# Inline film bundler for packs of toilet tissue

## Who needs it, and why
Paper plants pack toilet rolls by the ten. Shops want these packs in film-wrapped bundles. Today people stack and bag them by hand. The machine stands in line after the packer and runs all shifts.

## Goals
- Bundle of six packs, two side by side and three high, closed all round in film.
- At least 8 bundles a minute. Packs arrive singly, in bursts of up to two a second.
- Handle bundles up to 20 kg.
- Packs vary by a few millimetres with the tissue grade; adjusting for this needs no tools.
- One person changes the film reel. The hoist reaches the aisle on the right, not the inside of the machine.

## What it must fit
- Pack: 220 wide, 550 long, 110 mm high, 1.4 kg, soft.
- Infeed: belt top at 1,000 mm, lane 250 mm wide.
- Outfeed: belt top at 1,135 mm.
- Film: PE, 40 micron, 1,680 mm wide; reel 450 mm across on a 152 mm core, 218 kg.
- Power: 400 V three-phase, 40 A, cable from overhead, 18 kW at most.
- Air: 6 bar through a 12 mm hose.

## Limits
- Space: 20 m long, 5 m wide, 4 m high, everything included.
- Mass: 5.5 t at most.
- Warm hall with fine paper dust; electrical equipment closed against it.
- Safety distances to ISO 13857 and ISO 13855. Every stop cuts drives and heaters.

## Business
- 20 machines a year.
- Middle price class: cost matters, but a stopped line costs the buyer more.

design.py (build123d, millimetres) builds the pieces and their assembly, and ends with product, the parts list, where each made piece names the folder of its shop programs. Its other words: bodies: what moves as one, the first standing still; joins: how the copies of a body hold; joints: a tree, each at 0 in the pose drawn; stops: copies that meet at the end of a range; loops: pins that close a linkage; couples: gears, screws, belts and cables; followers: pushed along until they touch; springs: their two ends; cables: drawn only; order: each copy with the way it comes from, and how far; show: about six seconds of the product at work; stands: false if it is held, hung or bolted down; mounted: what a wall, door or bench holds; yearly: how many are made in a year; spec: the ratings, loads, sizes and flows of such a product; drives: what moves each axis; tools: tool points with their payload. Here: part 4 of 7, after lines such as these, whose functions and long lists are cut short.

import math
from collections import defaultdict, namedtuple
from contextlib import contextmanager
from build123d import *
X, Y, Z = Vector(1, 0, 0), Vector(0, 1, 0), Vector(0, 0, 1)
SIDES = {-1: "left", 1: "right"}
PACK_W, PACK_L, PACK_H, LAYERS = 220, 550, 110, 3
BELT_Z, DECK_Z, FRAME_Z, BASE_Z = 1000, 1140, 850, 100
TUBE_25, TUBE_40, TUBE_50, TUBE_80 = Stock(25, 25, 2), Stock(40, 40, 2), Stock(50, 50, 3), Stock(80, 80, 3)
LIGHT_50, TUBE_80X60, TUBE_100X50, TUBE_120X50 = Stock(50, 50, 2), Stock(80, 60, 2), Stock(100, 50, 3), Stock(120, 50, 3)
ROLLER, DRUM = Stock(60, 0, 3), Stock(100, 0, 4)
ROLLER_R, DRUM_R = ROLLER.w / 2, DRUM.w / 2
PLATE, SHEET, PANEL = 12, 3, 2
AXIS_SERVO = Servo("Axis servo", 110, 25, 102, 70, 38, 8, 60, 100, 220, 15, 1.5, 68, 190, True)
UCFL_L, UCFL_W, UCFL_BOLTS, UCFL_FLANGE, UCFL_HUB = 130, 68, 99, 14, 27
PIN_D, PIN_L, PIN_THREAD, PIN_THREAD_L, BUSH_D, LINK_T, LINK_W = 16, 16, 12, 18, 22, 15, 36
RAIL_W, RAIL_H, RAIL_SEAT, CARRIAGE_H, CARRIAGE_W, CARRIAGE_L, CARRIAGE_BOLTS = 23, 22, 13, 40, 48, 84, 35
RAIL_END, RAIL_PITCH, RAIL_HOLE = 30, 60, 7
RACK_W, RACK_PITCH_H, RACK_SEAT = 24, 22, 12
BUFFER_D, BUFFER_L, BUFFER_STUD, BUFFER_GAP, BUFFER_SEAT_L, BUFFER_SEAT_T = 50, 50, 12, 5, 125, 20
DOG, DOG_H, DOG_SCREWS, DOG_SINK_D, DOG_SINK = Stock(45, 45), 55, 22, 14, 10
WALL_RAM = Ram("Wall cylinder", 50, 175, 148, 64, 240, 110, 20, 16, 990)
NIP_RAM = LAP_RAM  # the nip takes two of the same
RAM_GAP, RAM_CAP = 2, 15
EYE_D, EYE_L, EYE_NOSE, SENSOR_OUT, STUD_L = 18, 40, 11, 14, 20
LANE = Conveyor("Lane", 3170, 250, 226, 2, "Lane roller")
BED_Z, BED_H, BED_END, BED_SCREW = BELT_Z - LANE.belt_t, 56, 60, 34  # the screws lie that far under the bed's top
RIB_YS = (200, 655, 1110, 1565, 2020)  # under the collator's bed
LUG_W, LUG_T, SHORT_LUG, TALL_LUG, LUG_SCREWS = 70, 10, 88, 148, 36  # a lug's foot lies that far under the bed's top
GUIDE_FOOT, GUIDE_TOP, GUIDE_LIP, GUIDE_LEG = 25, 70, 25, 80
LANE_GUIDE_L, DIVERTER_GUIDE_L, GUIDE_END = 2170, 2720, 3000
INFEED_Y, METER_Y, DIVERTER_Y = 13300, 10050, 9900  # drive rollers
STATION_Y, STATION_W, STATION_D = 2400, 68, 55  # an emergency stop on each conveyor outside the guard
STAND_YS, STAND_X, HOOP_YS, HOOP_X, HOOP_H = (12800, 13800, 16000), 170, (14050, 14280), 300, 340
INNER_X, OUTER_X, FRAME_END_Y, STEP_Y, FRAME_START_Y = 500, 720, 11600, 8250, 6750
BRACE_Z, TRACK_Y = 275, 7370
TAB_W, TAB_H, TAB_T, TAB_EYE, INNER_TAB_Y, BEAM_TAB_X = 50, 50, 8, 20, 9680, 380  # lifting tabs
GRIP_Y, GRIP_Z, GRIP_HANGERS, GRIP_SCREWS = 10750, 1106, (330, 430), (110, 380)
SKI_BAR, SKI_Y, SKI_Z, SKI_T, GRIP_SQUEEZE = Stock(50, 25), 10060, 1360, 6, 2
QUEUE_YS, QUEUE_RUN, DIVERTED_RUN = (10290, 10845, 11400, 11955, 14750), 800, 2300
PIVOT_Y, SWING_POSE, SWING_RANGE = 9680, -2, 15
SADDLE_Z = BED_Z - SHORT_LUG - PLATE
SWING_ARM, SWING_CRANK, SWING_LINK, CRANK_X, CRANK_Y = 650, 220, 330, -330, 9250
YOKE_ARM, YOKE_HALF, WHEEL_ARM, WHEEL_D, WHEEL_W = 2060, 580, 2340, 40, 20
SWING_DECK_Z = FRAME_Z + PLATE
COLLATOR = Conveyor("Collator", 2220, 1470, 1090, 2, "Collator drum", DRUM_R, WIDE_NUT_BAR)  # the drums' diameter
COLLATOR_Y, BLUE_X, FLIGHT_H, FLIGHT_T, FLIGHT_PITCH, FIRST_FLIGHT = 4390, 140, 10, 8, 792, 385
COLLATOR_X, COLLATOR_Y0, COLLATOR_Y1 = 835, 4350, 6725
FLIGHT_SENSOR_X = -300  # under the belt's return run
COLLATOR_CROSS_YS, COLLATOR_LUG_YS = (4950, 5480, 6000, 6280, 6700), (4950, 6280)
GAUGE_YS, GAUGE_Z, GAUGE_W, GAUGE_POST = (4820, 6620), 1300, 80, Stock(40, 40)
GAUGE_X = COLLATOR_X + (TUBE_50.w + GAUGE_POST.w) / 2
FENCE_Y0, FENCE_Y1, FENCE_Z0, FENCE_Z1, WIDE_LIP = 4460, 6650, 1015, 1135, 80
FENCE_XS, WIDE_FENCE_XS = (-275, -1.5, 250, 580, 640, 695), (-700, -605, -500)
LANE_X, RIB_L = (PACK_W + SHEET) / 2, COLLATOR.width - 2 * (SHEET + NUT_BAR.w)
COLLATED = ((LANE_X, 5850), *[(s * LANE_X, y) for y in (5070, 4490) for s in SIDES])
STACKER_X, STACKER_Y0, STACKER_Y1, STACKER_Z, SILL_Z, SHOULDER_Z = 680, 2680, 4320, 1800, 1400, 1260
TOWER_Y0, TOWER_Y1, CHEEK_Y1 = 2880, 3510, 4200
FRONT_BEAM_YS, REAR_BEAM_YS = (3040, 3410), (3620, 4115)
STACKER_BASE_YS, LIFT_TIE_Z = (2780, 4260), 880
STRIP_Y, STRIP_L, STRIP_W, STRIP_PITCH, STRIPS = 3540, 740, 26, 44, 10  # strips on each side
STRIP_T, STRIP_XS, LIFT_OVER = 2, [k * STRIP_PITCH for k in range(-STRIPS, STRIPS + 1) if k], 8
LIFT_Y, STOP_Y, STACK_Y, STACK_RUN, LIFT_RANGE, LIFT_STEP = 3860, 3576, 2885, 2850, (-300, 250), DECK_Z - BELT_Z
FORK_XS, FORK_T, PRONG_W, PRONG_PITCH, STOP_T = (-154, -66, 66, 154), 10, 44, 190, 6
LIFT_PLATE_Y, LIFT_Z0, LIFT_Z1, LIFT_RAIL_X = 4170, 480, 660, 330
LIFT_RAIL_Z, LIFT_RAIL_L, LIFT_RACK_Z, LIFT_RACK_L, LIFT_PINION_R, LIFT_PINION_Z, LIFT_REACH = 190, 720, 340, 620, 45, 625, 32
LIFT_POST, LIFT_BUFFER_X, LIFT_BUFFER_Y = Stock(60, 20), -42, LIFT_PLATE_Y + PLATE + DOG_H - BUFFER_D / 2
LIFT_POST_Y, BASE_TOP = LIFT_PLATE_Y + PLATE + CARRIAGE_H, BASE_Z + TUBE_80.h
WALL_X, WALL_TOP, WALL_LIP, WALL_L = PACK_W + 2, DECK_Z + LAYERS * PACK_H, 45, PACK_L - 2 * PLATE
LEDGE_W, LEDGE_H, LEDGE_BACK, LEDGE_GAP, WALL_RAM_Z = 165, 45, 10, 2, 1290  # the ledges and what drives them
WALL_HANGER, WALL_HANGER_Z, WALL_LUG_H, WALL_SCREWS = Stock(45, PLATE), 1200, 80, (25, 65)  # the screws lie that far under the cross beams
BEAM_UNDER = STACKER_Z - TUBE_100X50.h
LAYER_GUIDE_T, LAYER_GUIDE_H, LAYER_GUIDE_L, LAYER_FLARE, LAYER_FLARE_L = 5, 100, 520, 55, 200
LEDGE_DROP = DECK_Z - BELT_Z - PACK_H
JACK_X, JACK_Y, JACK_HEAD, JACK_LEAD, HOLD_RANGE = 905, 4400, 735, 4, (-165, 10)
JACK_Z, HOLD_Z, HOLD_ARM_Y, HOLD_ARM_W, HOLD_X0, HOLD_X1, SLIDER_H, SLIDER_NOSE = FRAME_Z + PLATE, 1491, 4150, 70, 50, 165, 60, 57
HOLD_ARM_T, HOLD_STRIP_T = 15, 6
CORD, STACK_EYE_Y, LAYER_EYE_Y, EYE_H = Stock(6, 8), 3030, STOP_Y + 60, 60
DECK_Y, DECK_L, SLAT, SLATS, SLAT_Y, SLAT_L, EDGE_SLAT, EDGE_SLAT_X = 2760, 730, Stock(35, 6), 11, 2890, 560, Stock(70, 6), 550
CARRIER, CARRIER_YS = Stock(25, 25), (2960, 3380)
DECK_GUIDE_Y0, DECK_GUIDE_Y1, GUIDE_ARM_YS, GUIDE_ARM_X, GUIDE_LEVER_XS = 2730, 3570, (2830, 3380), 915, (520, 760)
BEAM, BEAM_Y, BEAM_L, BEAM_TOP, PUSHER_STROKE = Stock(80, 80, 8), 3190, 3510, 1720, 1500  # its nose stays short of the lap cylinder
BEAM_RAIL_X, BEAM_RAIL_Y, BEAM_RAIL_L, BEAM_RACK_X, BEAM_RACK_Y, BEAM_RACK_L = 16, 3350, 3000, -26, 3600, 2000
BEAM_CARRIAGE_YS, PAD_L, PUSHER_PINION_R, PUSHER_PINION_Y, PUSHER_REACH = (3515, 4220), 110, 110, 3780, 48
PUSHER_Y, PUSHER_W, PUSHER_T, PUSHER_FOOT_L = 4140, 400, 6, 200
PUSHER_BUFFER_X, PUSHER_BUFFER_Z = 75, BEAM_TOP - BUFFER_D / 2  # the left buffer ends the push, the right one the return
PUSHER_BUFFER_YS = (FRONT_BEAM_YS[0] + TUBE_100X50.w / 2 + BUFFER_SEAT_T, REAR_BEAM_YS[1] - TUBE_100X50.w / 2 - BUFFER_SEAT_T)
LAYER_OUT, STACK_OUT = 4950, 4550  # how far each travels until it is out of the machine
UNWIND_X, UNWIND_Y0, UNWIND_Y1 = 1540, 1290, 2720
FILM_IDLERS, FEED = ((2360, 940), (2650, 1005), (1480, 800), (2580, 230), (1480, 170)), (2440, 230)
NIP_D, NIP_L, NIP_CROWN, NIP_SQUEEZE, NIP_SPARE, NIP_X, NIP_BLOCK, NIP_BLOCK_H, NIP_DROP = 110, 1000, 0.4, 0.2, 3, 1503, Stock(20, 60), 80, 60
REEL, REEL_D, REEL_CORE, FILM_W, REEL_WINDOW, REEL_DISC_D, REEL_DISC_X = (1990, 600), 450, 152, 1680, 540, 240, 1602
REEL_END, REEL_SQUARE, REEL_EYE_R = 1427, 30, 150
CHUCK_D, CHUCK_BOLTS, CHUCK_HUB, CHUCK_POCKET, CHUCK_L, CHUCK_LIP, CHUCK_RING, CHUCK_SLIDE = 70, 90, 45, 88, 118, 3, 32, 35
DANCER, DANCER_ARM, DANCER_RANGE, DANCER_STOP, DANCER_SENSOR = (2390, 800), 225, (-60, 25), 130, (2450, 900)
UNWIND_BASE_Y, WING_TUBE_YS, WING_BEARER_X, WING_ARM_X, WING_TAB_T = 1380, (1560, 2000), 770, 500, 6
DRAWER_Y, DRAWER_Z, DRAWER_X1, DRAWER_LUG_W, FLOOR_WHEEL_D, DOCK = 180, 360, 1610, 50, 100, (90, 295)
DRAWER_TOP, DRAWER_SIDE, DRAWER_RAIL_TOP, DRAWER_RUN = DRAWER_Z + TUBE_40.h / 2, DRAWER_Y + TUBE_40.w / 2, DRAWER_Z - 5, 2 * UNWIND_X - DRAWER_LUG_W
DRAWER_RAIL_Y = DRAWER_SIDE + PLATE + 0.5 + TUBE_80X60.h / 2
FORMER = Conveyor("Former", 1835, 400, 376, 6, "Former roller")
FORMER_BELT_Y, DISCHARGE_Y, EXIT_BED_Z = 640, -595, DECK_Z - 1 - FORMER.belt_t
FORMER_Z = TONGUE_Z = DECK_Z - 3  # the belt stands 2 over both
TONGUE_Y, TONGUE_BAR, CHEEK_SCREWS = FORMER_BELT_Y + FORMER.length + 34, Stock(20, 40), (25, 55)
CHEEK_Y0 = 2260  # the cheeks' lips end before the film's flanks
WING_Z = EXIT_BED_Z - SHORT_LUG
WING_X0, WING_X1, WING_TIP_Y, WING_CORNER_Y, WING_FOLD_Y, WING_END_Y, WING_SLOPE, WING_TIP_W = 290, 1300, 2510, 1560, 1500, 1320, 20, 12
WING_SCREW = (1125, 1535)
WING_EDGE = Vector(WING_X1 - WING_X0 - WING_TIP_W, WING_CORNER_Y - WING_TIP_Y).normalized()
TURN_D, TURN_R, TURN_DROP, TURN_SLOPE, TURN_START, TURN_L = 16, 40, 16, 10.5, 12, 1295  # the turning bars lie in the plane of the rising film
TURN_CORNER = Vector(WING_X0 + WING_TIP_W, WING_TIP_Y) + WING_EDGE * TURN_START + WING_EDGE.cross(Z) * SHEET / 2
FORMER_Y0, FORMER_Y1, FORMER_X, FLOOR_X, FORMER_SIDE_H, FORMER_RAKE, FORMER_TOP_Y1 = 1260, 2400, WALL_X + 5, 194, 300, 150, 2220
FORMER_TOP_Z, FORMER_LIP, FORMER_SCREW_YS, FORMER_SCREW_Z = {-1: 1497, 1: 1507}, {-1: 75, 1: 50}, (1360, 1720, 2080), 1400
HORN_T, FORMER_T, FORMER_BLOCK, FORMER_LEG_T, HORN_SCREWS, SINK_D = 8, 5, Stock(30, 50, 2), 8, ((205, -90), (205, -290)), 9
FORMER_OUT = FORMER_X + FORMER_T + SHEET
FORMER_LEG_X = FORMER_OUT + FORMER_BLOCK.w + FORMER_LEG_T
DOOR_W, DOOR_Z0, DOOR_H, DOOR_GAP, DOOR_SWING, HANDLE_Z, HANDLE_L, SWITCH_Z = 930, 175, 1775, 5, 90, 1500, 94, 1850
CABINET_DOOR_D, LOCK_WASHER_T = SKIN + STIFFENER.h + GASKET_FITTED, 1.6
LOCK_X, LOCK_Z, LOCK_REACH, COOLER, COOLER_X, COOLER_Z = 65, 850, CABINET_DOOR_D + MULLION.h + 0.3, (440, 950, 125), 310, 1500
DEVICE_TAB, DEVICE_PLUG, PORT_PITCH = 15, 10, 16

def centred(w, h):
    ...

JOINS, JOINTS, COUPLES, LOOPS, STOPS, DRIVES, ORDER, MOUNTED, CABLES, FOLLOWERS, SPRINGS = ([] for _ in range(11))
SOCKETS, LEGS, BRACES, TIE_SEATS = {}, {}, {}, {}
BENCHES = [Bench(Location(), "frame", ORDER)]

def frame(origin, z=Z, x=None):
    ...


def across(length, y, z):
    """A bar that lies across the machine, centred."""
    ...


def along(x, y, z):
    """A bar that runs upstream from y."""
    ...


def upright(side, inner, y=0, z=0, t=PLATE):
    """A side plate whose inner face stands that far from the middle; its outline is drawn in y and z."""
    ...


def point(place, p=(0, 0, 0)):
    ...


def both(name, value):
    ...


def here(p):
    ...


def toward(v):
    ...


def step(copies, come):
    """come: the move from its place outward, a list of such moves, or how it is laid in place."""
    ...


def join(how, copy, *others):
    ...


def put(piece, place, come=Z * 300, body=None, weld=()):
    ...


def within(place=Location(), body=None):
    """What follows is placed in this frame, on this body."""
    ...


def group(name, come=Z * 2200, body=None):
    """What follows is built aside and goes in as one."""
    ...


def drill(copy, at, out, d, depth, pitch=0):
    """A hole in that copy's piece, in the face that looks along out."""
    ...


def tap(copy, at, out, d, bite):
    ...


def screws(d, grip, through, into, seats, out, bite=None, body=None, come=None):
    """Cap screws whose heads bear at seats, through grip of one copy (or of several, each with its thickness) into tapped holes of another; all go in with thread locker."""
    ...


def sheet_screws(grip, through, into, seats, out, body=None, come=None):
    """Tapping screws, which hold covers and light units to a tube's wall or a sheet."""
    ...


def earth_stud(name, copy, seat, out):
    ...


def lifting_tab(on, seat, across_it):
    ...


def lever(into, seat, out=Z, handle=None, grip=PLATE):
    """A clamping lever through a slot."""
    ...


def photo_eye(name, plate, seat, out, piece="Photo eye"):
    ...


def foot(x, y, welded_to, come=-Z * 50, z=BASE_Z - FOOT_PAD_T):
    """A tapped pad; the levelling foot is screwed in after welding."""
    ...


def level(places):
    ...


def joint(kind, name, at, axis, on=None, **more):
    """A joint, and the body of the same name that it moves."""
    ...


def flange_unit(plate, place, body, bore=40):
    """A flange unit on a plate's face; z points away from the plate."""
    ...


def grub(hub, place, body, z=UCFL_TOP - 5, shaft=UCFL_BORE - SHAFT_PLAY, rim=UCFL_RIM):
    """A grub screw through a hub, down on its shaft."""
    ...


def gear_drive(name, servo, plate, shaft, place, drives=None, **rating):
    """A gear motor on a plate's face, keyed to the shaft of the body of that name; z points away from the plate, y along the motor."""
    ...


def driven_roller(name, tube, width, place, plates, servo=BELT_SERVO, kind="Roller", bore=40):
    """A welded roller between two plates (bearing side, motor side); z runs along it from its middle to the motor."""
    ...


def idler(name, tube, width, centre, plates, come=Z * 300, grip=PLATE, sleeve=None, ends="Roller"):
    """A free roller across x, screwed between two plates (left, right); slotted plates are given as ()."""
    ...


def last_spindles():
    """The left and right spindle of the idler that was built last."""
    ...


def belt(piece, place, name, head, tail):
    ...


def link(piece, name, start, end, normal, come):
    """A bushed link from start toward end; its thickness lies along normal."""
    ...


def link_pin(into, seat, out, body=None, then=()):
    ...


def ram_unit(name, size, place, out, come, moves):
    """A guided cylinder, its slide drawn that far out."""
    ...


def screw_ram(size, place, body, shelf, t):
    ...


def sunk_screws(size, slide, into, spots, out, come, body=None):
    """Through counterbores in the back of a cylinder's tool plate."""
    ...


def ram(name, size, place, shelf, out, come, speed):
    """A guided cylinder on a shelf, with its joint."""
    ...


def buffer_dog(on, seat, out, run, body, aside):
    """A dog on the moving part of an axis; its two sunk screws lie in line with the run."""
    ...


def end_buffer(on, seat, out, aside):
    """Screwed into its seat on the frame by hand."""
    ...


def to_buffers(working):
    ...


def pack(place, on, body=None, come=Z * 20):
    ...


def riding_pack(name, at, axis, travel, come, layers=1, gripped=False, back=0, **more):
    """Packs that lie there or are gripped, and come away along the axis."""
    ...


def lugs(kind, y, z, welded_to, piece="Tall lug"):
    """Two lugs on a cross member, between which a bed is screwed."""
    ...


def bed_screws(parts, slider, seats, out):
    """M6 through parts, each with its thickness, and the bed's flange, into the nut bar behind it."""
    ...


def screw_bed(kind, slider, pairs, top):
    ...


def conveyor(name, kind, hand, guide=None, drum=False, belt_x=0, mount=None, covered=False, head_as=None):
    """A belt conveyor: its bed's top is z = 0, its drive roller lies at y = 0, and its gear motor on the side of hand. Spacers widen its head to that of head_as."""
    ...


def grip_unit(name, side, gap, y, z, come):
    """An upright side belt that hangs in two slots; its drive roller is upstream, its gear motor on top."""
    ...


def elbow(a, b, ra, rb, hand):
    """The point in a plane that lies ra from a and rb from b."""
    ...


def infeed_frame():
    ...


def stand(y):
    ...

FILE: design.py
def diverter(deck):
    """The swinging lane: it turns in two flange units, rolls on the track tube, and a crank and link move it."""
    upper, lower = Pos(0, PIVOT_Y, SWING_DECK_Z) * Rot(0, 0, -90), frame((0, PIVOT_Y, FRAME_Z), -Z)
    rings = flange_unit(deck, upper, "swing"), flange_unit(deck, lower, "swing", 0)
    pose, link_z = Pos(0, PIVOT_Y, 0) * Rot(0, 0, SWING_POSE), SADDLE_Z - PIN_L
    pin = point(pose, (0, -SWING_ARM, 0))
    centre = Vector(CRANK_X, CRANK_Y)
    tip = elbow(centre, pin, SWING_CRANK, SWING_LINK, -1)
    with group("swing crank", Z * 200, "swing crank"):
        shaft = put("Crank shaft", frame(centre + Z * FRAME_Z, -Z, -X))
        crank = put("Swing crank", frame(centre + Z * (link_z - LINK_T), Z, (tip - centre).normalized()), weld=[shaft])
    joint("hinge", "swing", (0, PIVOT_Y, SWING_DECK_Z), Z, range=[-SWING_RANGE - SWING_POSE, SWING_RANGE - SWING_POSE])
    joint("hinge", "swing crank", centre + Z * FRAME_Z, -Z)
    gear_drive("swing crank", AXIS_SERVO, deck, shaft, frame(centre + Z * FRAME_Z, -Z, -X), "swing", rated=190, peak=530, speed=60)

    def carriers(slider):
        with within(Pos(0, DIVERTER_Y - PIVOT_Y, -BED_Z) * Rot(0, 0, 180)):
            for piece, arm in (("Pivot saddle", 0), ("Link saddle", SWING_ARM), ("Diverter yoke", YOKE_ARM)):
                with group(piece.lower(), -Z * 150):
                    saddle = put(piece, Pos(0, -arm, SADDLE_Z))
                    pairs = lugs(LANE, -arm, SADDLE_Z + PLATE, saddle, "Short lug")
                    if not arm:
                        put("Pivot shaft", frame((0, 0, SADDLE_Z), -Z), -Z * 30, weld=[saddle])
                    if arm == YOKE_ARM:
                        hub = Vector(0, -WHEEL_ARM, FRAME_Z + WHEEL_D / 2)
                        tap(put("Wheel lug", along(*hub), -Z * 30, weld=[saddle]), hub, -Y, 12, PLATE)
                        step([put("Track roller stud", frame(hub, -Y), None), put("Track roller ring", frame(hub, -Y), None, "track roller")], -Y * 30)
                        joint("hinge", "track roller", hub, Y)
                screw_bed(LANE, slider, pairs, BED_Z)

    with group("diverter"):
        with within(pose * Pos(0, DIVERTER_Y - PIVOT_Y, BED_Z) * Rot(0, 0, 180), "swing"):
            conveyor("diverter belt", LANE, 1, ("Diverter guide", DIVERTER_GUIDE_L), mount=carriers)
            riding_pack("diverted pack", (0, 500, LANE.belt_t), Y, DIVERTED_RUN, Z * 150)
        link("Swing link", "swing link", tip + Z * (link_z + 0.5), pin + Z * (link_z + 0.5), Z, -Z * 100)
        link_pin("Link saddle-1", pin + Z * SADDLE_Z, -Z, "swing")
    link_pin(crank, tip + Z * link_z, Z, "swing crank")
    for ring, seat in zip(rings, (upper, lower)):
        grub(ring, seat, "swing")
    joint("hinge", "swing link", tip + Z * link_z, Z, "swing crank")
    LOOPS.append({"between": ["swing link", "swing"], "at": here(pin + Z * link_z), "axis": toward(Z)})


def hoops(slider):
    for y in HOOP_YS:
        with group(f"hoop at {y}", Z * 200):
            hoop = put("Lane hoop", frame((0, y - INFEED_Y + PLATE / 2, -BED_H), -Y))
            pairs = lugs(LANE, y - INFEED_Y, -SHORT_LUG, hoop, "Short lug")
        screw_bed(LANE, slider, pairs, 0)


def infeed():
    deck, sides, pairs = infeed_frame()
    stands = [stand(y) for y in STAND_YS]
    for name, y, held, come in (("metering belt", METER_Y, pairs + stands[0], [Z * 150, Y * 1200, Z * 1000]), ("infeed belt", INFEED_Y, stands[1] + stands[2], Z * 300)):
        with group(f"{name} conveyor", come), within(Pos(0, y, BED_Z)):
            slider, _ = conveyor(name, LANE, -1, ("Lane guide", LANE_GUIDE_L), mount=hoops if y == INFEED_Y else None, covered=True)
            seat = Vector(LANE.width / 2, STATION_Y, -BED_SCREW)
            station = put("Stop station", frame(seat, X), X * 30)
            bed_screws([(station, SHEET)], slider, [seat + Vector(SHEET, k * (STATION_W + DEVICE_TAB) / 2) for k in SIDES], X)
            SOCKETS[f"{name} station"] = "frame", Vector(here(seat + Vector(STATION_D / 2, 0, -STATION_W / 2))), -Z
        screw_bed(LANE, slider, held, BED_Z)
    diverter(deck)
    for side, hand in SIDES.items():
        grip_unit(f"{hand} metering grip", side, PACK_W - 2 * GRIP_SQUEEZE, GRIP_Y, GRIP_Z, [X * side * 60, Y * 250, Z * 1500])
    with group("hold ski", [Z * 30, -Y * 500, Z * 500]):
        bar = put("Ski bar", across(2 * INNER_X - PLATE, SKI_Y, SKI_Z))
        ski = put("Hold ski", frame((0, SKI_Y + SKI_BAR.w / 2, SKI_Z), X), Y * 30)
        screws(8, SKI_T, ski, bar, [(s * 20, SKI_Y + SKI_BAR.w / 2 + SKI_T, SKI_Z) for s in SIDES], Y, 12)
    for side in SIDES:
        lever(bar, (side * (INNER_X + PLATE / 2), SKI_Y, SKI_Z), X * side)
    photo_eye("queue eye", sides[-1], (-INNER_X - PLATE / 2, SKI_Y, BELT_Z + 80), -X)
    for k, y in enumerate(QUEUE_YS):
        behind = {f"queued pack {n + 1}": QUEUE_RUN for n in range(k + 1, len(QUEUE_YS))}
        riding_pack(f"queued pack {k + 1}", (0, y, BELT_Z), Y, QUEUE_RUN, Y * 7000, gripped=y - PACK_L / 2 < GRIP_Y, after=behind)


def outward(side, y, z, t=PLATE, x=0):
    """A flat piece from z to z + t, drawn for the right side and turned over for the left."""
    return frame((side * x, y, z if side > 0 else z + t), Z * side, X * side)


def spread(length, count, margin):
    return [margin + k * (length - 2 * margin) / (count - 1) for k in range(count)]


def rail_holes(length):
    return range(RAIL_END, length, RAIL_PITCH)


def bed_ribs(slider):
    sheet, bars = slider
    for y in RIB_YS:
        put("Bed rib", across(RIB_L, y, -SHEET - TUBE_40.h / 2), -Z * 60, weld=[sheet, *bars])


def collator():
    t, z, pairs, feet = TUBE_50.w, FRAME_Z - TUBE_50.h / 2, [], []
    with group("collator frame"):
        cross = {y: put("Collator cross tube", across(2 * COLLATOR_X - t, y, z), None) for y in COLLATOR_CROSS_YS}
        rails = {-1: put("Collator rail", along(-COLLATOR_X, COLLATOR_Y0, z), weld=cross.values())}
        step(list(cross.values()), Z * 100)
        rails[1] = put("Collator rail", along(COLLATOR_X, COLLATOR_Y0, z), weld=cross.values())
        for y in GAUGE_YS:
            LEGS[y] = {s: put("Frame leg", Pos(s * COLLATOR_X, y, BASE_Z), -Z * 100, weld=[rails[s]]) for s in SIDES}
            BRACES[y] = put("Collator cross tube", across(2 * COLLATOR_X - t, y, BRACE_Z), -Z * 300, weld=LEGS[y].values())
            feet += [foot(s * COLLATOR_X, y, [LEGS[y][s]]) for s in SIDES]
        for y in COLLATOR_LUG_YS:
            pairs += lugs(COLLATOR, y, FRAME_Z, cross[y])
        posts = {(s, y): put("Gauge post", Pos(s * GAUGE_X, y, FRAME_Z - 150), X * s * 60, weld=[LEGS[y][s], rails[s]]) for s in SIDES for y in GAUGE_YS}
        perch = frame((FLIGHT_SENSOR_X, COLLATOR_CROSS_YS[0] - t / 2, z + PLATE / 2), -Z, -Y)
        sensor_lug = put("Sensor lug", perch, -Y * 50, weld=[cross[COLLATOR_CROSS_YS[0]]])
        earth_stud("collator", BRACES[GAUGE_YS[1]], (-300, GAUGE_YS[1], BRACE_Z + t / 2), Z)
        seats = {s: put("Jack seat", outward(s, JACK_Y, FRAME_Z, x=JACK_X), weld=[rails[s]]) for s in SIDES}
        level(feet)
    photo_eye("flight sensor", sensor_lug, point(perch, (SENSOR_OUT, 0, PLATE)), -Z, "Distance sensor")
    with group("collator conveyor"), within(Pos(0, COLLATOR_Y, BED_Z)):
        slider, band = conveyor("collator belt", COLLATOR, -1, drum=True, belt_x=BLUE_X, mount=bed_ribs)
    screw_bed(COLLATOR, slider, pairs, BED_Z)
    for x, y in COLLATED:
        pack(Pos(x, y, BELT_Z), [band], come=Z * 300)
    for y in GAUGE_YS:
        bar = put("Gauge bar", Pos(0, y, GAUGE_Z - PLATE))
        for s in SIDES:
            screws(10, PLATE, bar, posts[s, y], [(s * GAUGE_X, y, GAUGE_Z)], Z)
    for x in sorted(FENCE_XS + WIDE_FENCE_XS):
        wide = x in WIDE_FENCE_XS
        middle = x + (WIDE_LIP / 2 if wide else GUIDE_LIP - 8)
        with group(f"lane guide at {x}", -Y * 2400):
            guide = put("Wide collator guide" if wide else "Collator guide", along(x, FENCE_Y0, FENCE_Z0))
            hangers = [put("Guide hanger", Pos(middle, y, FENCE_Z1), weld=[guide]) for y in GAUGE_YS]
        for hanger, y in zip(hangers, GAUGE_YS):
            lever(hanger, (middle, y, GAUGE_Z), handle=Y)
    return seats


def plate_feet(plates, inner, ys):
    return [foot(s * (inner + PLATE + 15), y, [plates[s]]) for s in SIDES for y in ys]


def stacker_frame():
    """The seats and holes of rails, carriages and rack drives are milled and drilled after welding."""
    span, beam_z, parts = 2 * STACKER_X, STACKER_Z - TUBE_100X50.h / 2, {}
    with group("stacker frame"):
        sides = {-1: put("Left stacker side", upright(-1, STACKER_X, STACKER_Y0))}
        base = [put("Stacker base tube", across(span, y, BASE_TOP - TUBE_80.h / 2), X * 50, weld=[sides[-1]]) for y in STACKER_BASE_YS]
        sides[1] = put("Right stacker side", upright(1, STACKER_X, STACKER_Y0), X * 50, weld=base)
        front = [put("Front cross beam", across(span, y, beam_z), weld=sides.values()) for y in FRONT_BEAM_YS]
        tie = put("Lift tie", across(span, LIFT_POST_Y + LIFT_POST.h + TUBE_50.w / 2, LIFT_TIE_Z), Y * 200, weld=sides.values())
        parts["posts"] = {s: put("Lift post", Pos(s * LIFT_RAIL_X, LIFT_POST_Y + LIFT_POST.h / 2, BASE_TOP), Z * 1200, weld=[base[1], tie]) for s in SIDES}
        parts["lift"] = put("Lift gear plate", upright(1, LIFT_REACH - PLATE, LIFT_PLATE_Y + PLATE + RACK_PITCH_H + LIFT_PINION_R, LIFT_PINION_Z), Y * 200, weld=[base[1]])
        parts["lift buffers"] = [put("Buffer seat", Pos(LIFT_BUFFER_X, LIFT_BUFFER_Y, z), Y * 200, weld=[tube]) for tube, z in ((base[1], BASE_TOP), (tie, LIFT_TIE_Z + TUBE_50.h / 2))]
        parts["stop"] = put("Stop plate", frame((0, STOP_Y + STOP_T, BELT_Z), -Y), Z * 900, weld=sides.values())
        parts["tongue"] = put("Tongue bar", across(span, STACKER_Y0 + TONGUE_BAR.w / 2, TONGUE_Z - TONGUE_BAR.h / 2), -Y * 100, weld=sides.values())
        parts["walls"] = {s: put("Wall shelf", frame((s * STACKER_X, LIFT_Y, WALL_RAM_Z - WALL_RAM.h / 2 - PLATE), Z, X * -s), weld=[sides[s]]) for s in SIDES}
        parts["guides"] = {s: [put("Guide shelf", frame((0, y, SILL_Z), Z, X * s), X * s * 300, weld=[sides[s]]) for y in GUIDE_ARM_YS] for s in SIDES}
        cheeks = [put("Stacker cheek", upright(s, STACKER_X - PLATE, TOWER_Y1, STACKER_Z), Z * 600, weld=[sides[s]]) for s in SIDES]
        rear = [put("Rear cross beam", across(span - 2 * PLATE, y, beam_z), weld=cheeks) for y in REAR_BEAM_YS]
        for beam, y in zip(rear, REAR_BEAM_YS):
            for s in SIDES:
                lifting_tab(beam, (s * BEAM_TAB_X, y - TUBE_100X50.w / 2 + PLATE, STACKER_Z), Y)
        parts["lugs"] = {s: [put("Wall lug", Pos(s * (WALL_X + 1 + WALL_HANGER.w / 2), LIFT_Y + k * (WALL_L - PLATE) / 2, BEAM_UNDER - WALL_LUG_H), -Z * 50, weld=[beam]) for k, beam in zip(SIDES, rear)] for s in SIDES}
        parts["pads"] = [put("Carriage pad", Pos(BEAM_RAIL_X, y, BEAM_TOP + CARRIAGE_H), weld=beams) for y, beams in zip(BEAM_CARRIAGE_YS, ([front[1], rear[0]], rear[1:]))]
        parts["pusher buffers"] = [put("Buffer seat", frame((s * PUSHER_BUFFER_X, y, PUSHER_BUFFER_Z), Y * s, X * -s), -Z * 50, weld=[beam])
                                   for s, y, beam in zip(SIDES, PUSHER_BUFFER_YS, (front[0], rear[1]))]
        hub = Vector(BEAM_RACK_X + PUSHER_REACH - PLATE, PUSHER_PINION_Y, BEAM_TOP + RACK_PITCH_H + PUSHER_PINION_R)
        parts["pusher"] = put("Pusher gear plate", frame(hub, X), weld=rear)
        put("Pinion hood", frame(hub, -X, -Y), weld=[parts["pusher"]])
        earth_stud("stacker", base[1], (80 - STACKER_X, STACKER_BASE_YS[1] + 15, BASE_TOP), Z)
        level(plate_feet(sides, STACKER_X, (STACKER_Y0 + 200, STACKER_Y1 - 160)))
    return sides, parts


def lift(posts, gear_plate, buffer_seats):
    back, middle, blocks = LIFT_PLATE_Y + PLATE, (LIFT_Z0 + LIFT_Z1) / 2, {}
    for s in SIDES:
        x = s * LIFT_RAIL_X
        rail, blocks[s] = put("Lift rail", frame((x, LIFT_POST_Y, LIFT_RAIL_Z), -Y, Z), None), put("Lift carriage", frame((x, LIFT_POST_Y, middle), -Y, Z), None, "lift")
        step([rail, blocks[s]], Z * 1700)
        screws(6, RAIL_SEAT, rail, posts[s], [(x, LIFT_POST_Y - RAIL_SEAT, LIFT_RAIL_Z + z) for z in rail_holes(LIFT_RAIL_L)[1::3]], -Y, come=[-Y * 40, X * s * 60, Y * 300])  # every third hole
    with group("lift comb", [-Y * 15, Z * 630, Y * 800], "lift"):
        plate = put("Lift plate", frame((0, back, 0), -Y))
        for x in FORK_XS:
            fork = put("Lift fork", frame((x - FORK_T / 2, LIFT_Y, LIFT_Z1), X), -Y * 30)
            screws(5, PLATE, plate, fork, [(x, back, z) for z in (LIFT_Z0 + 30, LIFT_Z1 - 25)], Y, 12)
        bar = put("Lift rack", frame((0, back, LIFT_RACK_Z), Y, Z), Y * 30)
        screws(6, RACK_SEAT, bar, plate, [(0, back + RACK_SEAT, LIFT_RACK_Z + z) for z in spread(LIFT_RACK_L, 5, 60)], Y, 12)
    for s in SIDES:
        screws(6, PLATE, plate, blocks[s], [(s * LIFT_RAIL_X + x, LIFT_PLATE_Y, middle + z) for x, z in centred(CARRIAGE_BOLTS, CARRIAGE_BOLTS)], -Y, body="lift")
    ends = to_buffers(LIFT_RANGE)
    joint("slide", "lift", (0, back, middle), Z, range=ends)
    rack_drive("lift", "Lift pinion", bar, gear_plate, (LIFT_REACH, back + RACK_PITCH_H + LIFT_PINION_R, LIFT_PINION_Z), LIFT_PINION_R, 900)
    dog_z = BASE_TOP + BUFFER_SEAT_T + BUFFER_L + DOG.w / 2 - ends[0]
    dog = buffer_dog(plate, (LIFT_BUFFER_X, back, dog_z), Y, Z, "lift", Y * 400)
    for s, end, seat in zip(SIDES, ends, buffer_seats):
        buffer = end_buffer(seat, (LIFT_BUFFER_X, LIFT_BUFFER_Y, dog_z + end + s * (DOG.w / 2 + BUFFER_L)), Z * -s, Y * 500)
        STOPS.append({"joint": "lift", "at": end, "between": [dog, buffer]})


def rack_drive(name, piece, bar, plate, centre, r, speed):
    place, body = frame(centre, X, -Z), f"{name} pinion"
    wheel = put(piece, place, -X * 220, body)
    joint("hinge", body, centre, X)
    COUPLES.append({"follows": body, "drive": name, "ratio": -math.degrees(1 / r), "between": [wheel, bar], "unit": True})
    gear_drive(body, AXIS_SERVO, plate, wheel, place, name, rated=AXIS_SERVO.rated * 1000 // r, peak=AXIS_SERVO.peak * 1000 // r, speed=speed)


def strip_conveyor(name, piece, sides, y, length, top, t, xs, come):
    """Narrow belts side by side between the stacker's plates."""
    z = top - t - ROLLER_R
    head = driven_roller(name, "Stacker roller", 2 * STACKER_X, frame((0, y, z), -X, Y), (sides[1], sides[-1]))
    tail = idler(f"{name} idler", "Stacker roller", 2 * STACKER_X, (0, y + length, z), (sides[-1], sides[1]), [Z * 100, Y * come])
    for x in xs:
        belt(piece, frame((x, y, z), X), name, head, tail)


def deck(sides):
    with group("slat deck", [Z * 100, -Y * 900]):
        floor = DECK_Z - CORD.h
        plate, z = put("Deck plate", Pos(0, SLAT_Y, floor - SHEET)), floor - SHEET - CARRIER.h / 2
        slats = [put("Deck slat", along(k * STRIP_PITCH, SLAT_Y, floor + SLAT.h / 2), None, weld=[plate]) for k in range(-SLATS, SLATS + 1)]
        slats += [put("Edge slat", along(s * EDGE_SLAT_X, SLAT_Y + 50, floor + SLAT.h / 2), None, weld=[plate]) for s in SIDES]
        step(slats, Z * 50)
        carriers = [put("Deck carrier", across(2 * STACKER_X, y, z), -Z * 50, weld=[plate]) for y in CARRIER_YS]
    for s in SIDES:
        for carrier, y in zip(carriers, CARRIER_YS):
            screws(10, PLATE, sides[s], carrier, [(s * (STACKER_X + PLATE), y, z)], X * s)
    strip_conveyor("deck cords", "Deck cord", sides, DECK_Y, DECK_L, DECK_Z, CORD.h, [(k + 0.5) * STRIP_PITCH for k in range(-SLATS, SLATS)], -900)

def side_wall(side, shelf, wall_lugs, stop, guide_shelves):
    name, face = f"{SIDES[side]} ledge", WALL_X + LEDGE_BACK + PLATE
    root = Vector(side * WALL_X, STOP_Y + STOP_T, BELT_Z + 30 + LAYER_GUIDE_H / 2)
    funnel = put("Layer guide", frame(root, Z * side, X * side), Y * 800)
    screws(6, LAYER_GUIDE_T, funnel, stop, [root + Vector(side * (50 + x), LAYER_GUIDE_T, z) for x, z in centred(50, 60)], Y, come=[Y * 150, X * side * 100, Y * 800])
    drill(funnel, (root.X, LAYER_EYE_Y, BELT_Z + EYE_H), X * -side, 30, LAYER_GUIDE_T)
    place = frame((side * (face + WALL_RAM.plate + RAM_GAP + WALL_RAM.stroke), LIFT_Y, WALL_RAM_Z), X * -side, Y * -side)
    slide = ram(name, WALL_RAM, place, (shelf, PLATE), WALL_RAM.stroke, [Z * 50, Y * 800], 800)
    with group(name, Y * 800, name):
        ledge = put("Stack ledge", frame((side * WALL_X, LIFT_Y, DECK_Z), Y * -side, X * side))
        pad = put("Wall pad", frame((side * (WALL_X + LEDGE_BACK), LIFT_Y, WALL_RAM_Z), X * side, Y * side), X * side * 80, weld=[ledge])
    sunk_screws(WALL_RAM, slide, pad, [Vector(side * face, LIFT_Y + y, WALL_RAM_Z + z) for y, z in centred(56, 36)], X * side, X * side * 60, name)
    with group(f"{SIDES[side]} stack wall", [X * -side * 100, Y * 900]):
        wall = put("Stack wall", frame((side * WALL_X, LIFT_Y, DECK_Z), Y * -side, X * side))
        x = side * (WALL_X + 1 + WALL_HANGER.w / 2)
        hangers = [put("Wall hanger", Pos(x, LIFT_Y + k * (WALL_L + PLATE) / 2, WALL_HANGER_Z), Y * k * 30, weld=[wall]) for k in SIDES]
    for k, hanger, lug in zip(SIDES, hangers, wall_lugs):
        screws(8, PLATE, hanger, lug, [(x, LIFT_Y + k * PACK_L / 2, BEAM_UNDER - z) for z in WALL_SCREWS], Y * k, 12)
    with group(f"{SIDES[side]} deck guide", [Z * 20, X * -side * 300, -Y * 1000]):
        guide = put("Deck guide", upright(side, WALL_X, DECK_GUIDE_Y0, DECK_Z, SHEET))
        arms = [put("Guide arm", frame((0, y, SILL_Z + PLATE), Z, X * side), X * side * 30, weld=[guide]) for y in GUIDE_ARM_YS]
    for guide_shelf, y in zip(guide_shelves, GUIDE_ARM_YS):
        for x in GUIDE_LEVER_XS:
            lever(guide_shelf, (side * x, y, SILL_Z + 2 * PLATE), handle=X * side)
    return arms[0]


def filling_mouth(bar, arms):
    """Tongue and cheeks lead the stack into the open end of the film tube; the stacker carries them, so that nothing crosses the film."""
    tongue = put("Entry tongue", frame((0, STACKER_Y0, TONGUE_Z), X), -Y * 50)
    screws(6, SHEET, tongue, bar, [(k * (WALL_X - 40), STACKER_Y0 - SHEET, TONGUE_Z - 25) for k in (-1, 0, 1)], -Y, 9)
    for s, hand in SIDES.items():
        with group(f"{hand} entry cheek", [Z * 20, -Y * 400]):
            cheek = put(f"{hand.title()} entry cheek", Pos(0, CHEEK_Y0, DECK_Z))
            bracket = put("Cheek bracket", outward(s, GUIDE_ARM_YS[0], SILL_Z + 2 * PLATE, x=WALL_X + SHEET), X * s * 80, weld=[cheek])
        screws(8, PLATE, bracket, arms[s], [(s * (WALL_X + x), GUIDE_ARM_YS[0], SILL_Z + 3 * PLATE) for x in CHEEK_SCREWS], Z)


def pusher(pads, gear_plate, buffer_seats):
    axis, under, blocks = BEAM_TOP - BEAM.h / 2, BEAM_TOP - BEAM.h, []
    with group("pusher beam", [-Z * 40, Y * 1300], "pusher"):
        beam = put("Pusher beam", along(0, BEAM_Y, axis))
        rail = put("Pusher rail", frame((BEAM_RAIL_X, BEAM_RAIL_Y, BEAM_TOP), Z, Y), None)
        blocks = [put("Lift carriage", frame((BEAM_RAIL_X, y, BEAM_TOP), Z, Y), None, "frame") for y in BEAM_CARRIAGE_YS]  # the pusher takes two of the same
        step([rail, *blocks], Z * 50)
        screws(6, RAIL_SEAT, rail, beam, [(BEAM_RAIL_X, BEAM_RAIL_Y + y, BEAM_TOP + RAIL_SEAT) for y in rail_holes(BEAM_RAIL_L)[1::4]], Z, 8)  # every fourth hole
        bar = put("Pusher rack", frame((BEAM_RACK_X, BEAM_RACK_Y, BEAM_TOP), Z, Y))
        screws(6, RACK_SEAT, bar, beam, [(BEAM_RACK_X, BEAM_RACK_Y + y, BEAM_TOP + RACK_SEAT) for y in spread(BEAM_RACK_L, 6, 60)], Z, 8)
        for piece, y, out, t in (("Beam nose cap", BEAM_Y, -1, 4), ("Beam tail cap", BEAM_Y + BEAM_L, 1, PLATE)):
            cap = put(piece, frame((0, y, axis), Y * out, X * -out), Y * out * 30)
            screws(4, t, cap, beam, [(s * 35.5, y + out * t, axis + s * 35.5) for s in SIDES], Y * out, 8)
        with group("pusher arm", -Z * 50):
            shoe = put("Pusher foot", Pos(0, PUSHER_Y, under - PLATE))
            web = put("Pusher web", frame((-4, PUSHER_Y + PUSHER_T, under - PLATE), X), -Z * 30, weld=[shoe])
            put("Pusher plate", frame((0, PUSHER_Y + PUSHER_T, DECK_Z), -Y), -Y * 30, weld=[web])
        screws(8, PLATE, shoe, beam, [(x, PUSHER_Y + PUSHER_FOOT_L / 2 + y, under - PLATE) for x, y in centred(48, 140)], -Z)
    for pad, block, at in zip(pads, blocks, BEAM_CARRIAGE_YS):
        screws(6, PLATE, pad, block, [(BEAM_RAIL_X + x, at + y, BEAM_TOP + CARRIAGE_H + PLATE) for x, y in centred(CARRIAGE_BOLTS, CARRIAGE_BOLTS)], Z)
    ends = to_buffers((0, PUSHER_STROKE))
    for s, y, seat, end in zip(SIDES, PUSHER_BUFFER_YS, buffer_seats, ends[::-1]):
        buffer = end_buffer(seat, (s * PUSHER_BUFFER_X, y, PUSHER_BUFFER_Z), Y * -s, Z * 400)
        dog = buffer_dog(beam, (s * BEAM.w / 2, y - s * (BUFFER_L + DOG.w / 2) + end, PUSHER_BUFFER_Z), X * s, Y, "pusher", Z * 400)
        STOPS.append({"joint": "pusher", "at": end, "between": [dog, buffer]})
    joint("slide", "pusher", (BEAM_RAIL_X, PUSHER_PINION_Y, BEAM_TOP), -Y, range=ends)
    rack_drive("pusher", "Pusher pinion", bar, gear_plate, (BEAM_RACK_X + PUSHER_REACH, PUSHER_PINION_Y, BEAM_TOP + RACK_PITCH_H + PUSHER_PINION_R), PUSHER_PINION_R, 1500)


def hold_down(seats):
    """Two self-locking screw columns on one shaft set the strips over the stack. Both bevel wheels lie to the right of their spindles, which so turn the same way."""
    parts, z = {}, JACK_Z + JACK_HEAD
    for s, hand in SIDES.items():
        name, x = f"{hand} hold-down", s * JACK_X
        place = frame((x, JACK_Y, JACK_Z), Z, X * s)
        parts[s] = [put("Jack column", place, None), put("Jack spindle", place, None, f"{hand} jack"), put("Jack sleeve", Pos(place.position), None, "jack shaft"), put("Jack slider", Pos(0, 0, HOLD_Z - JACK_Z) * place, None, name)]
        step(parts[s], X * s * 200)
        screws(8, 10, parts[s][0], seats[s], [(x + s * 15, JACK_Y + k * 30, JACK_Z + 10) for k in SIDES], Z, 10)
        with group(name, [Z * 30, Y * 400, Z * 50], name):
            arm = put("Hold arm", outward(s, HOLD_ARM_Y, HOLD_Z, HOLD_ARM_T))
            put("Hold strip", outward(s, HOLD_ARM_Y, HOLD_Z - HOLD_STRIP_T, HOLD_STRIP_T), -Z * 30, weld=[arm])
        screws(8, HOLD_ARM_T, arm, parts[s][3], [(x - s * SLIDER_NOSE, JACK_Y + k * 20, HOLD_Z + HOLD_ARM_T) for k in SIDES], Z, 15, name)
        joint("slide", name, (x, JACK_Y, HOLD_Z), Z, holds_by=[parts[s][3], parts[s][1]], **({"range": list(HOLD_RANGE)} if s > 0 else {}))
        joint("hinge", f"{hand} jack", (x, JACK_Y, JACK_Z), Z)
    put("Jack shaft", frame((-JACK_X - 50, JACK_Y, z), X), X * 2000, "jack shaft")
    knob = frame((JACK_X + 54, JACK_Y, z), X)
    grub(put("Jack knob", knob, X * 60, "jack shaft"), knob, "jack shaft", 9, 12, 24)
    for s in SIDES:
        grub(parts[s][2], frame((s * JACK_X, JACK_Y, z), X), "jack shaft", -s * 43, 12, 24)
    joint("hinge", "jack shaft", (0, JACK_Y, z), X)
    chain = [("right hold-down", parts[1][3]), ("right jack", parts[1][1]), ("jack shaft", parts[1][2]), ("jack shaft", parts[-1][2]), ("left jack", parts[-1][1]), ("left hold-down", parts[-1][3])]
    for k, ratio in ((0, -360 / JACK_LEAD), (1, 1), (3, 1), (4, -JACK_LEAD / 360)):
        COUPLES.append({"follows": chain[k + 1][0], "drive": chain[k][0], "ratio": ratio, "between": [chain[k + 1][1], chain[k][1]], "unit": True})
    STOPS.extend({"joint": "right hold-down", "at": end, "between": [parts[1][3], parts[1][0]]} for end in HOLD_RANGE)


def stacker():
    sides, parts = stacker_frame()
    lift(parts["posts"], parts["lift"], parts["lift buffers"])
    under = Vector(0, STRIP_Y + 70, BELT_Z - STRIP_T - ROLLER.w)
    comb = put("Strip comb", frame(under + Y * PLATE / 2, -Y), [Z * 300, -Y * 1000])
    for s in SIDES:
        screws(6, PLATE, sides[s], comb, [under + Vector(s * (STACKER_X + PLATE), 0, z) for z in (-28, 8)], X * s, 12)
    strip_conveyor("layer transfer", "Strip belt", sides, STRIP_Y, STRIP_L, BELT_Z, STRIP_T, STRIP_XS, 300)
    deck(sides)
    photo_eye("layer eye", sides[-1], (-STACKER_X - PLATE, LAYER_EYE_Y, BELT_Z + EYE_H), -X)
    photo_eye("stack eye", sides[-1], (-STACKER_X - PLATE, STACK_EYE_Y, DECK_Z + EYE_H), -X)
    arms = {s: side_wall(s, parts["walls"][s], parts["lugs"][s], parts["stop"], parts["guides"][s]) for s in SIDES}
    filling_mouth(parts["tongue"], arms)
    pusher(parts["pads"], parts["pusher"], parts["pusher buffers"])


def stacker_packs():
    """Two layers lie on the ledges, the third waits under them on the lift, and a stack lies on the deck."""
    for s, hand in SIDES.items():
        raised = {**both("held packs", -LEDGE_DROP), "lift": LIFT_STEP, **both("stack", STACK_OUT)}
        riding_pack(f"{hand} layer pack", (s * LANE_X, LIFT_Y, BELT_Z), -Y, LAYER_OUT, Y * 900, on="lift", after=raised)
        riding_pack(f"{hand} held packs", (s * LANE_X, LIFT_Y, DECK_Z), Z, PACK_H, -Y * 1900, LAYERS - 1, back=LEDGE_DROP, on=f"{hand} layer pack", after=both("ledge", -WALL_RAM.stroke))
        riding_pack(f"{hand} stack", (s * LANE_X, STACK_Y, DECK_Z), -Y, STACK_OUT, -Y * 1000, LAYERS)


def unwinder():
    span, high, low, feet = 2 * UNWIND_X, WING_Z - TUBE_80X60.h / 2, BASE_Z + TUBE_80X60.h / 2, []
    with group("unwinder frame"):
        sides = {-1: put("Left unwinder side", upright(-1, UNWIND_X, UNWIND_Y0))}
        tubes = [put("Unwinder cross tube", across(span, y, z), X * 50, weld=[sides[-1]]) for y, z in ((WING_TUBE_YS[0], high), (UNWIND_BASE_Y, low))]
        tubes += [put("Unwinder cross tube", frame((-UNWIND_X, REEL[0] + k * DRAWER_RAIL_Y, DRAWER_RAIL_TOP - TUBE_80X60.w / 2), X, Z), X * 50, weld=[sides[-1]]) for k in SIDES]  # the drawer's rails
        sides[1] = put("Right unwinder side", upright(1, UNWIND_X, UNWIND_Y0), X * 50, weld=tubes)
        bearer = put("Wing bearer", across(2 * WING_BEARER_X, WING_TUBE_YS[1], high), None)
        for s in SIDES:
            x = s * WING_ARM_X
            put("Wing arm", along(x, WING_TUBE_YS[0] + TUBE_80X60.w / 2, high), weld=[tubes[0], bearer])
            post = put("Wing post", Pos(x, UNWIND_BASE_Y, BASE_Z + TUBE_80X60.h), weld=[tubes[1]])
            put("Wing knee", along(x, UNWIND_BASE_Y - TUBE_50.w / 2, WING_Z - TUBE_80X60.h - TUBE_50.h / 2), -Y * 300, weld=[post, tubes[0]])
            drill(tubes[1], (x, UNWIND_BASE_Y, BASE_Z), -Z, 20, TUBE_80X60.wall)
            feet.append(foot(x, UNWIND_BASE_Y, [tubes[1]]))
        step([bearer], Z * 100)
        pairs = lugs(FORMER, WING_TUBE_YS[1], WING_Z, bearer, "Short lug")
        seats = [lug for y, tube in zip(WING_TUBE_YS, (tubes[0], bearer)) for lug in lugs(FORMER._replace(width=2 * FORMER_LEG_X), y, WING_Z, tube, "Short lug")]
        perch = put("Sensor lug", Pos(-UNWIND_X, *DANCER_SENSOR), weld=[sides[-1]])
        earth_stud("unwinder", sides[-1], (-UNWIND_X, UNWIND_Y0 + 30, 400), X)
        level(feet + plate_feet(sides, UNWIND_X, (UNWIND_Y0 + 100, UNWIND_Y1 - 200)))
    plates, sleeve = (sides[-1], sides[1]), nip(sides)
    drum = driven_roller("film feed", "Feed drum", span, frame((0, *FEED), -X, -Y), plates[::-1], AXIS_SERVO, "Drum")
    COUPLES.append({"follows": "nip roller", "drive": "film feed", "between": [sleeve, drum], "friction": True})
    for k, (y, z) in enumerate(FILM_IDLERS):
        idler(f"film roller {k + 1}", "Film roller", span, (0, y, z), plates, [Z * 50, Y * 450] if y > REEL[0] else [Z * (REEL[1] - z), Y * (REEL[0] - y), X * 3300])
    dancer(sides)
    reel(sides)
    photo_eye("dancer eye", sides[-1], Vector(-UNWIND_X - PLATE, *DANCER) + Y.rotate(Axis.X, DANCER_RANGE[1] - 5) * (DANCER_STOP + 45), -X)
    photo_eye("dancer sensor", perch, Vector(SENSOR_OUT - UNWIND_X, *DANCER_SENSOR) + Z * PLATE, Z, "Distance sensor")
    mount_device("Valve terminal", sides[-1], frame((-UNWIND_X - PLATE, 1570, 900), -X, -Y), bite=8)
    photo_eye("reel eye", sides[-1], Vector(-UNWIND_X - PLATE, *REEL) + Z * REEL_EYE_R, -X)
    return (tubes[0], bearer), pairs, seats


def nip(sides):
    """Two cylinders press the rubber roller on the drum, and lift it for threading."""
    centre, out = Vector(0, *FEED) + Z * (DRUM_R + NIP_D / 2 - NIP_SQUEEZE), NIP_RAM.stroke - NIP_SPARE
    places = {s: frame(centre + Vector(s * (UNWIND_X - NIP_RAM.h / 2), 0, NIP_DROP + NIP_RAM.plate + RAM_GAP + out), -Z, Y * -s) for s in SIDES}
    bodies, blocks = {}, {}
    with group("nip", Y * 450):
        with within(body="nip"):
            sleeve = idler("nip roller", "Nip tube", 2 * NIP_X, centre, (), sleeve="Nip sleeve", ends="Nip")
        for k, (s, hand) in enumerate(SIDES.items()):
            under = centre + Vector(s * (NIP_X + NIP_BLOCK.w / 2), 0, NIP_DROP - NIP_BLOCK_H)
            blocks[s] = put("Nip block", Pos(under), X * s * 30, "nip")
            screws(10, NIP_BLOCK.w, blocks[s], f"Nip bearing spindle-{k + 1}", [centre + X * s * (NIP_X + NIP_BLOCK.w)], X * s, body="nip")
            bodies[s], slide = ram_unit(f"{hand} nip", NIP_RAM, places[s], out, Z * 50, "nip")
            screws(6, NIP_BLOCK_H, blocks[s], slide, [under + Y * n * 17 for n in SIDES], -Z, 10, "nip")
    for s in SIDES:
        screw_ram(NIP_RAM, places[s], bodies[s], sides[s], PLATE)
    joint("slide", "nip", places[-1].position, -Z, range=[-out, 0])
    force = len(bodies) * NIP_RAM.newtons  # both cylinders work on the one slide
    DRIVES.append({"joint": "nip", "by": [bodies[1], slide], "rated": force, "peak": force, "speed": 200})
    return sleeve


def dancer(sides):
    """A steel roller on two arms hangs in a loop of film: its weight sets the tension, and its swing stores half a metre. Its sensor works the reel's brakes."""
    inner, pivot = UNWIND_X - PIN_L + 0.5, Vector(0, *DANCER)
    with group("dancer", Y * 400, "dancer"):
        arms = [f"Dancer link-{k}" for k in (1, 2)]
        idler("dancer roller", "Dancer roller", 2 * inner, pivot + Y * DANCER_ARM, (), Z * 100)
        for s, spindle in zip(SIDES, last_spindles()):
            place = frame(pivot + X * s * inner, X * s)
            arm = put("Dancer link", place, X * s * 30)
            join("press", put("Link bush", place, X * s * 30), arm)
            screws(10, LINK_T, arm, spindle, [pivot + Vector(s * (inner + LINK_T), DANCER_ARM)], X * s)
    for s in SIDES:
        link_pin(sides[s], pivot + X * s * UNWIND_X, X * -s, then=[-Y * 400, Z * 600])
    for angle, offset in zip(DANCER_RANGE, SIDES):
        pins = [link_pin(sides[s], pivot + Vector(s * UNWIND_X, DANCER_STOP, offset * (LINK_W + PIN_D - 0.06) / 2).rotate(Axis.X, angle), X * -s) for s in SIDES]
        STOPS.append({"joint": "dancer", "at": angle, "between": [arms[0], pins[0]]})
    joint("hinge", "dancer", pivot, X, range=list(DANCER_RANGE), holds_by="load")


def quarter_turn(name, leaf, t, place):
    """A lock in a leaf of thickness t; z points out of its face, and the tongue along x."""
    with within(place):
        drill(leaf, (0, 0, 0), Z, 22.5, t)
        housing, spindle = put("Lock housing", Pos(), None), put("Lock spindle", Pos(), None, name)
        step([housing, spindle], Z * 60)
        put("Panel nut", frame(-Z * t, -Z), -Z * 80)
        with within(frame(-Z * LOCK_REACH, -Z), name):
            put("Lock tongue", Pos(), Z * 30)
            put("Washer M6", Pos(0, 0, SHEET), Z * 30)
            screws(6, LOCK_WASHER_T + 0.5, (), spindle, [(0, 0, SHEET + LOCK_WASHER_T)], Z)
        joint("hinge", name, (0, 0, 0), Z, range=[0, 90], holds_by=[spindle, housing])


def dock(name, plate, seat, out):
    tap(plate, seat, out, EYE_D, PLATE)
    put("Dock coupling", frame(seat, out), out * 30)
    SOCKETS[name] = BENCHES[-1].body, Vector(seat) + out * 20, out


def drawer_frame():
    """Two beams with a bridge at each end; the inner end rolls on the rails, the outer end on the floor."""
    y, front_x, hubs = REEL[0], UNWIND_X + LOCK_REACH, []
    beams = {k: put("Drawer beam", frame((DRAWER_X1, y + k * DRAWER_Y, DRAWER_Z), -X), None) for k in SIDES}
    front = put("Drawer front", frame((front_x - PLATE, y, 0), X), weld=beams.values())
    step(list(beams.values()), Z * 100)
    bridges = {s: put("Reel bridge", upright(s, UNWIND_X + PLATE, *REEL), weld=beams.values()) for s in SIDES}
    for k in SIDES:
        for piece, x, z, up, carrier in (("Track roller", DRAWER_LUG_W / 2 - UNWIND_X, DRAWER_RAIL_TOP + WHEEL_D / 2, 1, beams[k]), ("Floor wheel", front_x - PLATE / 2, FLOOR_WHEEL_D / 2, -1, front)):
            hub = frame((x, y + k * (DRAWER_SIDE + PLATE), z), Y * k, X * -k * up)
            hubs.append((piece, hub, put("Drawer lug", hub * Pos(0, 0, -PLATE), Y * k * 30, weld=[carrier])))
    for n, (piece, hub, lug) in enumerate(hubs):
        with within(hub):
            tap(lug, Vector(), Z, 12, PLATE)
            step([put(f"{piece} stud", Pos(), None), put(f"{piece} ring", Pos(), None, f"drawer wheel {n + 1}")], Z * 30)
            joint("hinge", f"drawer wheel {n + 1}", (0, 0, 0), Z)
    seat = Vector(front_x, y, DRAWER_Z - 12)
    handle = put("Door handle", frame(seat - Y * 90, X), X * 30)
    screws(6, PLATE, front, handle, [seat + Vector(-PLATE, k * HANDLE_L / 2 - 90) for k in SIDES], -X, 8)
    dock("drawer dock", front, Vector(front_x, y + DOCK[0], DOCK[1]), X)
    drill(front, seat + Y * (DRAWER_Y - 45), X, 14, PLATE)
    return bridges, hubs[0][2], (front, PLATE, frame(seat, X, -Z))


def reel(sides):
    """The shaft lies in two safety chucks on the drawer. Rolled out, it is lifted from them by the plant's hoist; bearings, discs and brakes stay."""
    centre, inner = Vector(0, *REEL), UNWIND_X + PLATE
    dock("frame dock", sides[1], Vector(UNWIND_X, REEL[0] + DOCK[0], DOCK[1]), -X)
    with group("reel drawer", [X * 200, Z * 30, X * 3300], "reel drawer"):
        bridges, lug, lock = drawer_frame()
        with group("reel shaft", Z * 400, "reel shaft"):
            tube = put("Reel shaft", across(2 * REEL_END, *REEL))
            for s in SIDES:
                place = frame(centre + X * s * (REEL_END - PLATE), X * s)
                put("Reel stub", place, X * s * 40, weld=[put("Reel end disc", place, X * s * 40, weld=[tube])])
            for s in SIDES:
                place = frame(centre + X * s * FILM_W / 2, X * s, Y * s)
                grub(put("Reel cone", place, X * s * 900), place, "reel shaft", 20, DRUM.w, DRUM.w + 20)
                if s < 0:
                    put("Film reel", frame(centre, X), X * 2500)
        for s, hand in SIDES.items():
            place, name = frame(centre + X * s * inner, X * -s, Y * -s), f"{hand} chuck ring"
            housing, head, ring = put("Chuck housing", place, None), put("Chuck head", place, None, "reel"), put("Chuck ring", place * Pos(0, 0, CHUCK_L - CHUCK_LIP - CHUCK_RING), None, name)
            step([housing, head, ring], X * s * 200)
            drill(bridges[s], centre + X * s * (inner + PLATE), X * s, CHUCK_D + 21, PLATE)
            screws(10, UCFL_FLANGE, housing, bridges[s], [centre + Vector(s * (inner + PLATE + UCFL_FLANGE), y, z) for y, z in centred(CHUCK_BOLTS, CHUCK_BOLTS)], X * s)
            joint("slide", name, place.position, X * s, "reel", range=[0, CHUCK_SLIDE], holds_by=[ring, head])
            STOPS.extend({"joint": name, "at": end, "between": [ring, head]} for end in (0, CHUCK_SLIDE))
            place = frame(centre + X * s * REEL_DISC_X, X * s, Y * s)
            grub(put("Reel disc", place, X * s * 60, "reel"), place, "reel", 9, rim=45)
            seat = centre + Vector(s * (inner + PLATE), REEL_DISC_D / 2 + 25)
            brake = put("Reel brake", frame(seat, X * s, Z * s), Y * 35)
            screws(8, 10, brake, bridges[s], [seat + Vector(s * 10, 0, k * 35) for k in SIDES], X * s, 10)
            SOCKETS[f"{hand} reel brake"] = "reel drawer", seat + X * s * 55, X * s
        joint("hinge", "reel", centre, X)
    with within(body="reel drawer"):
        quarter_turn("drawer lock", *lock)
    opened = {"right wrapper guard door 1": DOOR_SWING, "drawer lock": 90}
    joint("slide", "reel drawer", (0, REEL[0], DRAWER_Z), X, range=[0, DRAWER_RUN], after=opened, lifts_off=True)
    STOPS.extend({"joint": "reel drawer", "at": end, "between": [lug, sides[s]]} for s, end in zip(SIDES, (0, DRAWER_RUN)))
    joint("slide", "reel shaft", centre, Z, "reel", range=[0, REEL_D], comes_out=True, holds_by=[ring, "Reel stub-2"], after={**opened, "reel drawer": DRAWER_RUN, **both("chuck ring", CHUCK_SLIDE)})
    STOPS.append({"joint": "reel shaft", "at": 0, "between": ["Reel stub-2", head]})


def forming_wing(s, wing_tubes):
    hand, edge, reach = SIDES[s], Vector(s * WING_EDGE.X, WING_EDGE.Y), (WING_X1 - 300, WING_BEARER_X - 90)
    with group(f"{hand} wing", Z * 400):
        blade = put(f"{hand.title()} wing", Pos(s * WING_X0, WING_FOLD_Y, WING_Z))
        spots = [(tube, Vector(s * x, y + k * TUBE_80X60.w / 2, WING_Z), Y * k) for tube, y, far, k in zip(wing_tubes, WING_TUBE_YS, reach, (1, -1)) for x in (WING_X0 + 60, far)]
        tabs = [put("Wing tab", frame(at, out, Z.cross(out)), -Z * 30, weld=[blade]) for _, at, out in spots]
        apron = put("Wing apron", frame((s * TURN_CORNER.X, TURN_CORNER.Y, WING_Z), edge.cross(Z), edge) * Pos(0, 0, -SHEET / 2), -Z * 30, weld=[blade])
        put("Turning bar", frame((0, TURN_CORNER.Y, WING_Z - TURN_DROP), Z.rotate(Axis.X, TURN_SLOPE) * s, X * s), -Z * 30, weld=[apron])
    for tab, (tube, at, out) in zip(tabs, spots):
        sheet_screws(WING_TAB_T, tab, tube, [at + out * WING_TAB_T - Z * TUBE_80X60.h / 2], out, come=[out * 160, -Z * 150, X * s * 1500])
    sheet_screws(SHEET, blade, wing_tubes[0], [(s * WING_SCREW[0], WING_SCREW[1], WING_Z + SHEET)], Z)


def former(seats):
    """Each half stands on two legs, with its weight between them."""
    for s, hand in SIDES.items():
        mine, top_z = [(lug, y) for lug, side, y in seats if side == s], FORMER_TOP_Z[s]
        with group(f"{hand} former half", [Z * 70, Y * 150, Z * 800]):
            side, legs = put(f"{hand.title()} former side", Pos(0, FORMER_Y0, FORMER_Z)), []
            for _, y in mine:
                block = put("Former block", Pos(s * (FORMER_OUT + FORMER_BLOCK.w / 2), y, DECK_Z + 18), X * s * 80, weld=[side])
                legs.append(put("Former leg", upright(s, FORMER_OUT + FORMER_BLOCK.w, y, EXIT_BED_Z, FORMER_LEG_T), X * s * 80, weld=[block]))
            top = put(f"{hand.title()} former top", Pos(0, FORMER_Y0, top_z))
            screws(5, SHEET, (), top, [(s * FORMER_OUT, y, FORMER_SCREW_Z) for y in FORMER_SCREW_YS], X * s)
            put(f"{hand.title()} horn", Pos(0, FORMER_TOP_Y1, top_z))
            for x, y in HORN_SCREWS:
                tap(top, (s * x, FORMER_TOP_Y1 + y, top_z), Z, 4, FORMER_T)
                put("Horn screw", Pos(s * x, FORMER_TOP_Y1 + y, top_z + HORN_T), Z * 20)
        for leg, (lug, y) in zip(legs, mine):
            screws(6, LUG_T, lug, leg, [(s * (FORMER_LEG_X + LUG_T), y + k * LUG_SCREWS / 2, EXIT_BED_Z - BED_SCREW) for k in SIDES], X * s, FORMER_LEG_T)
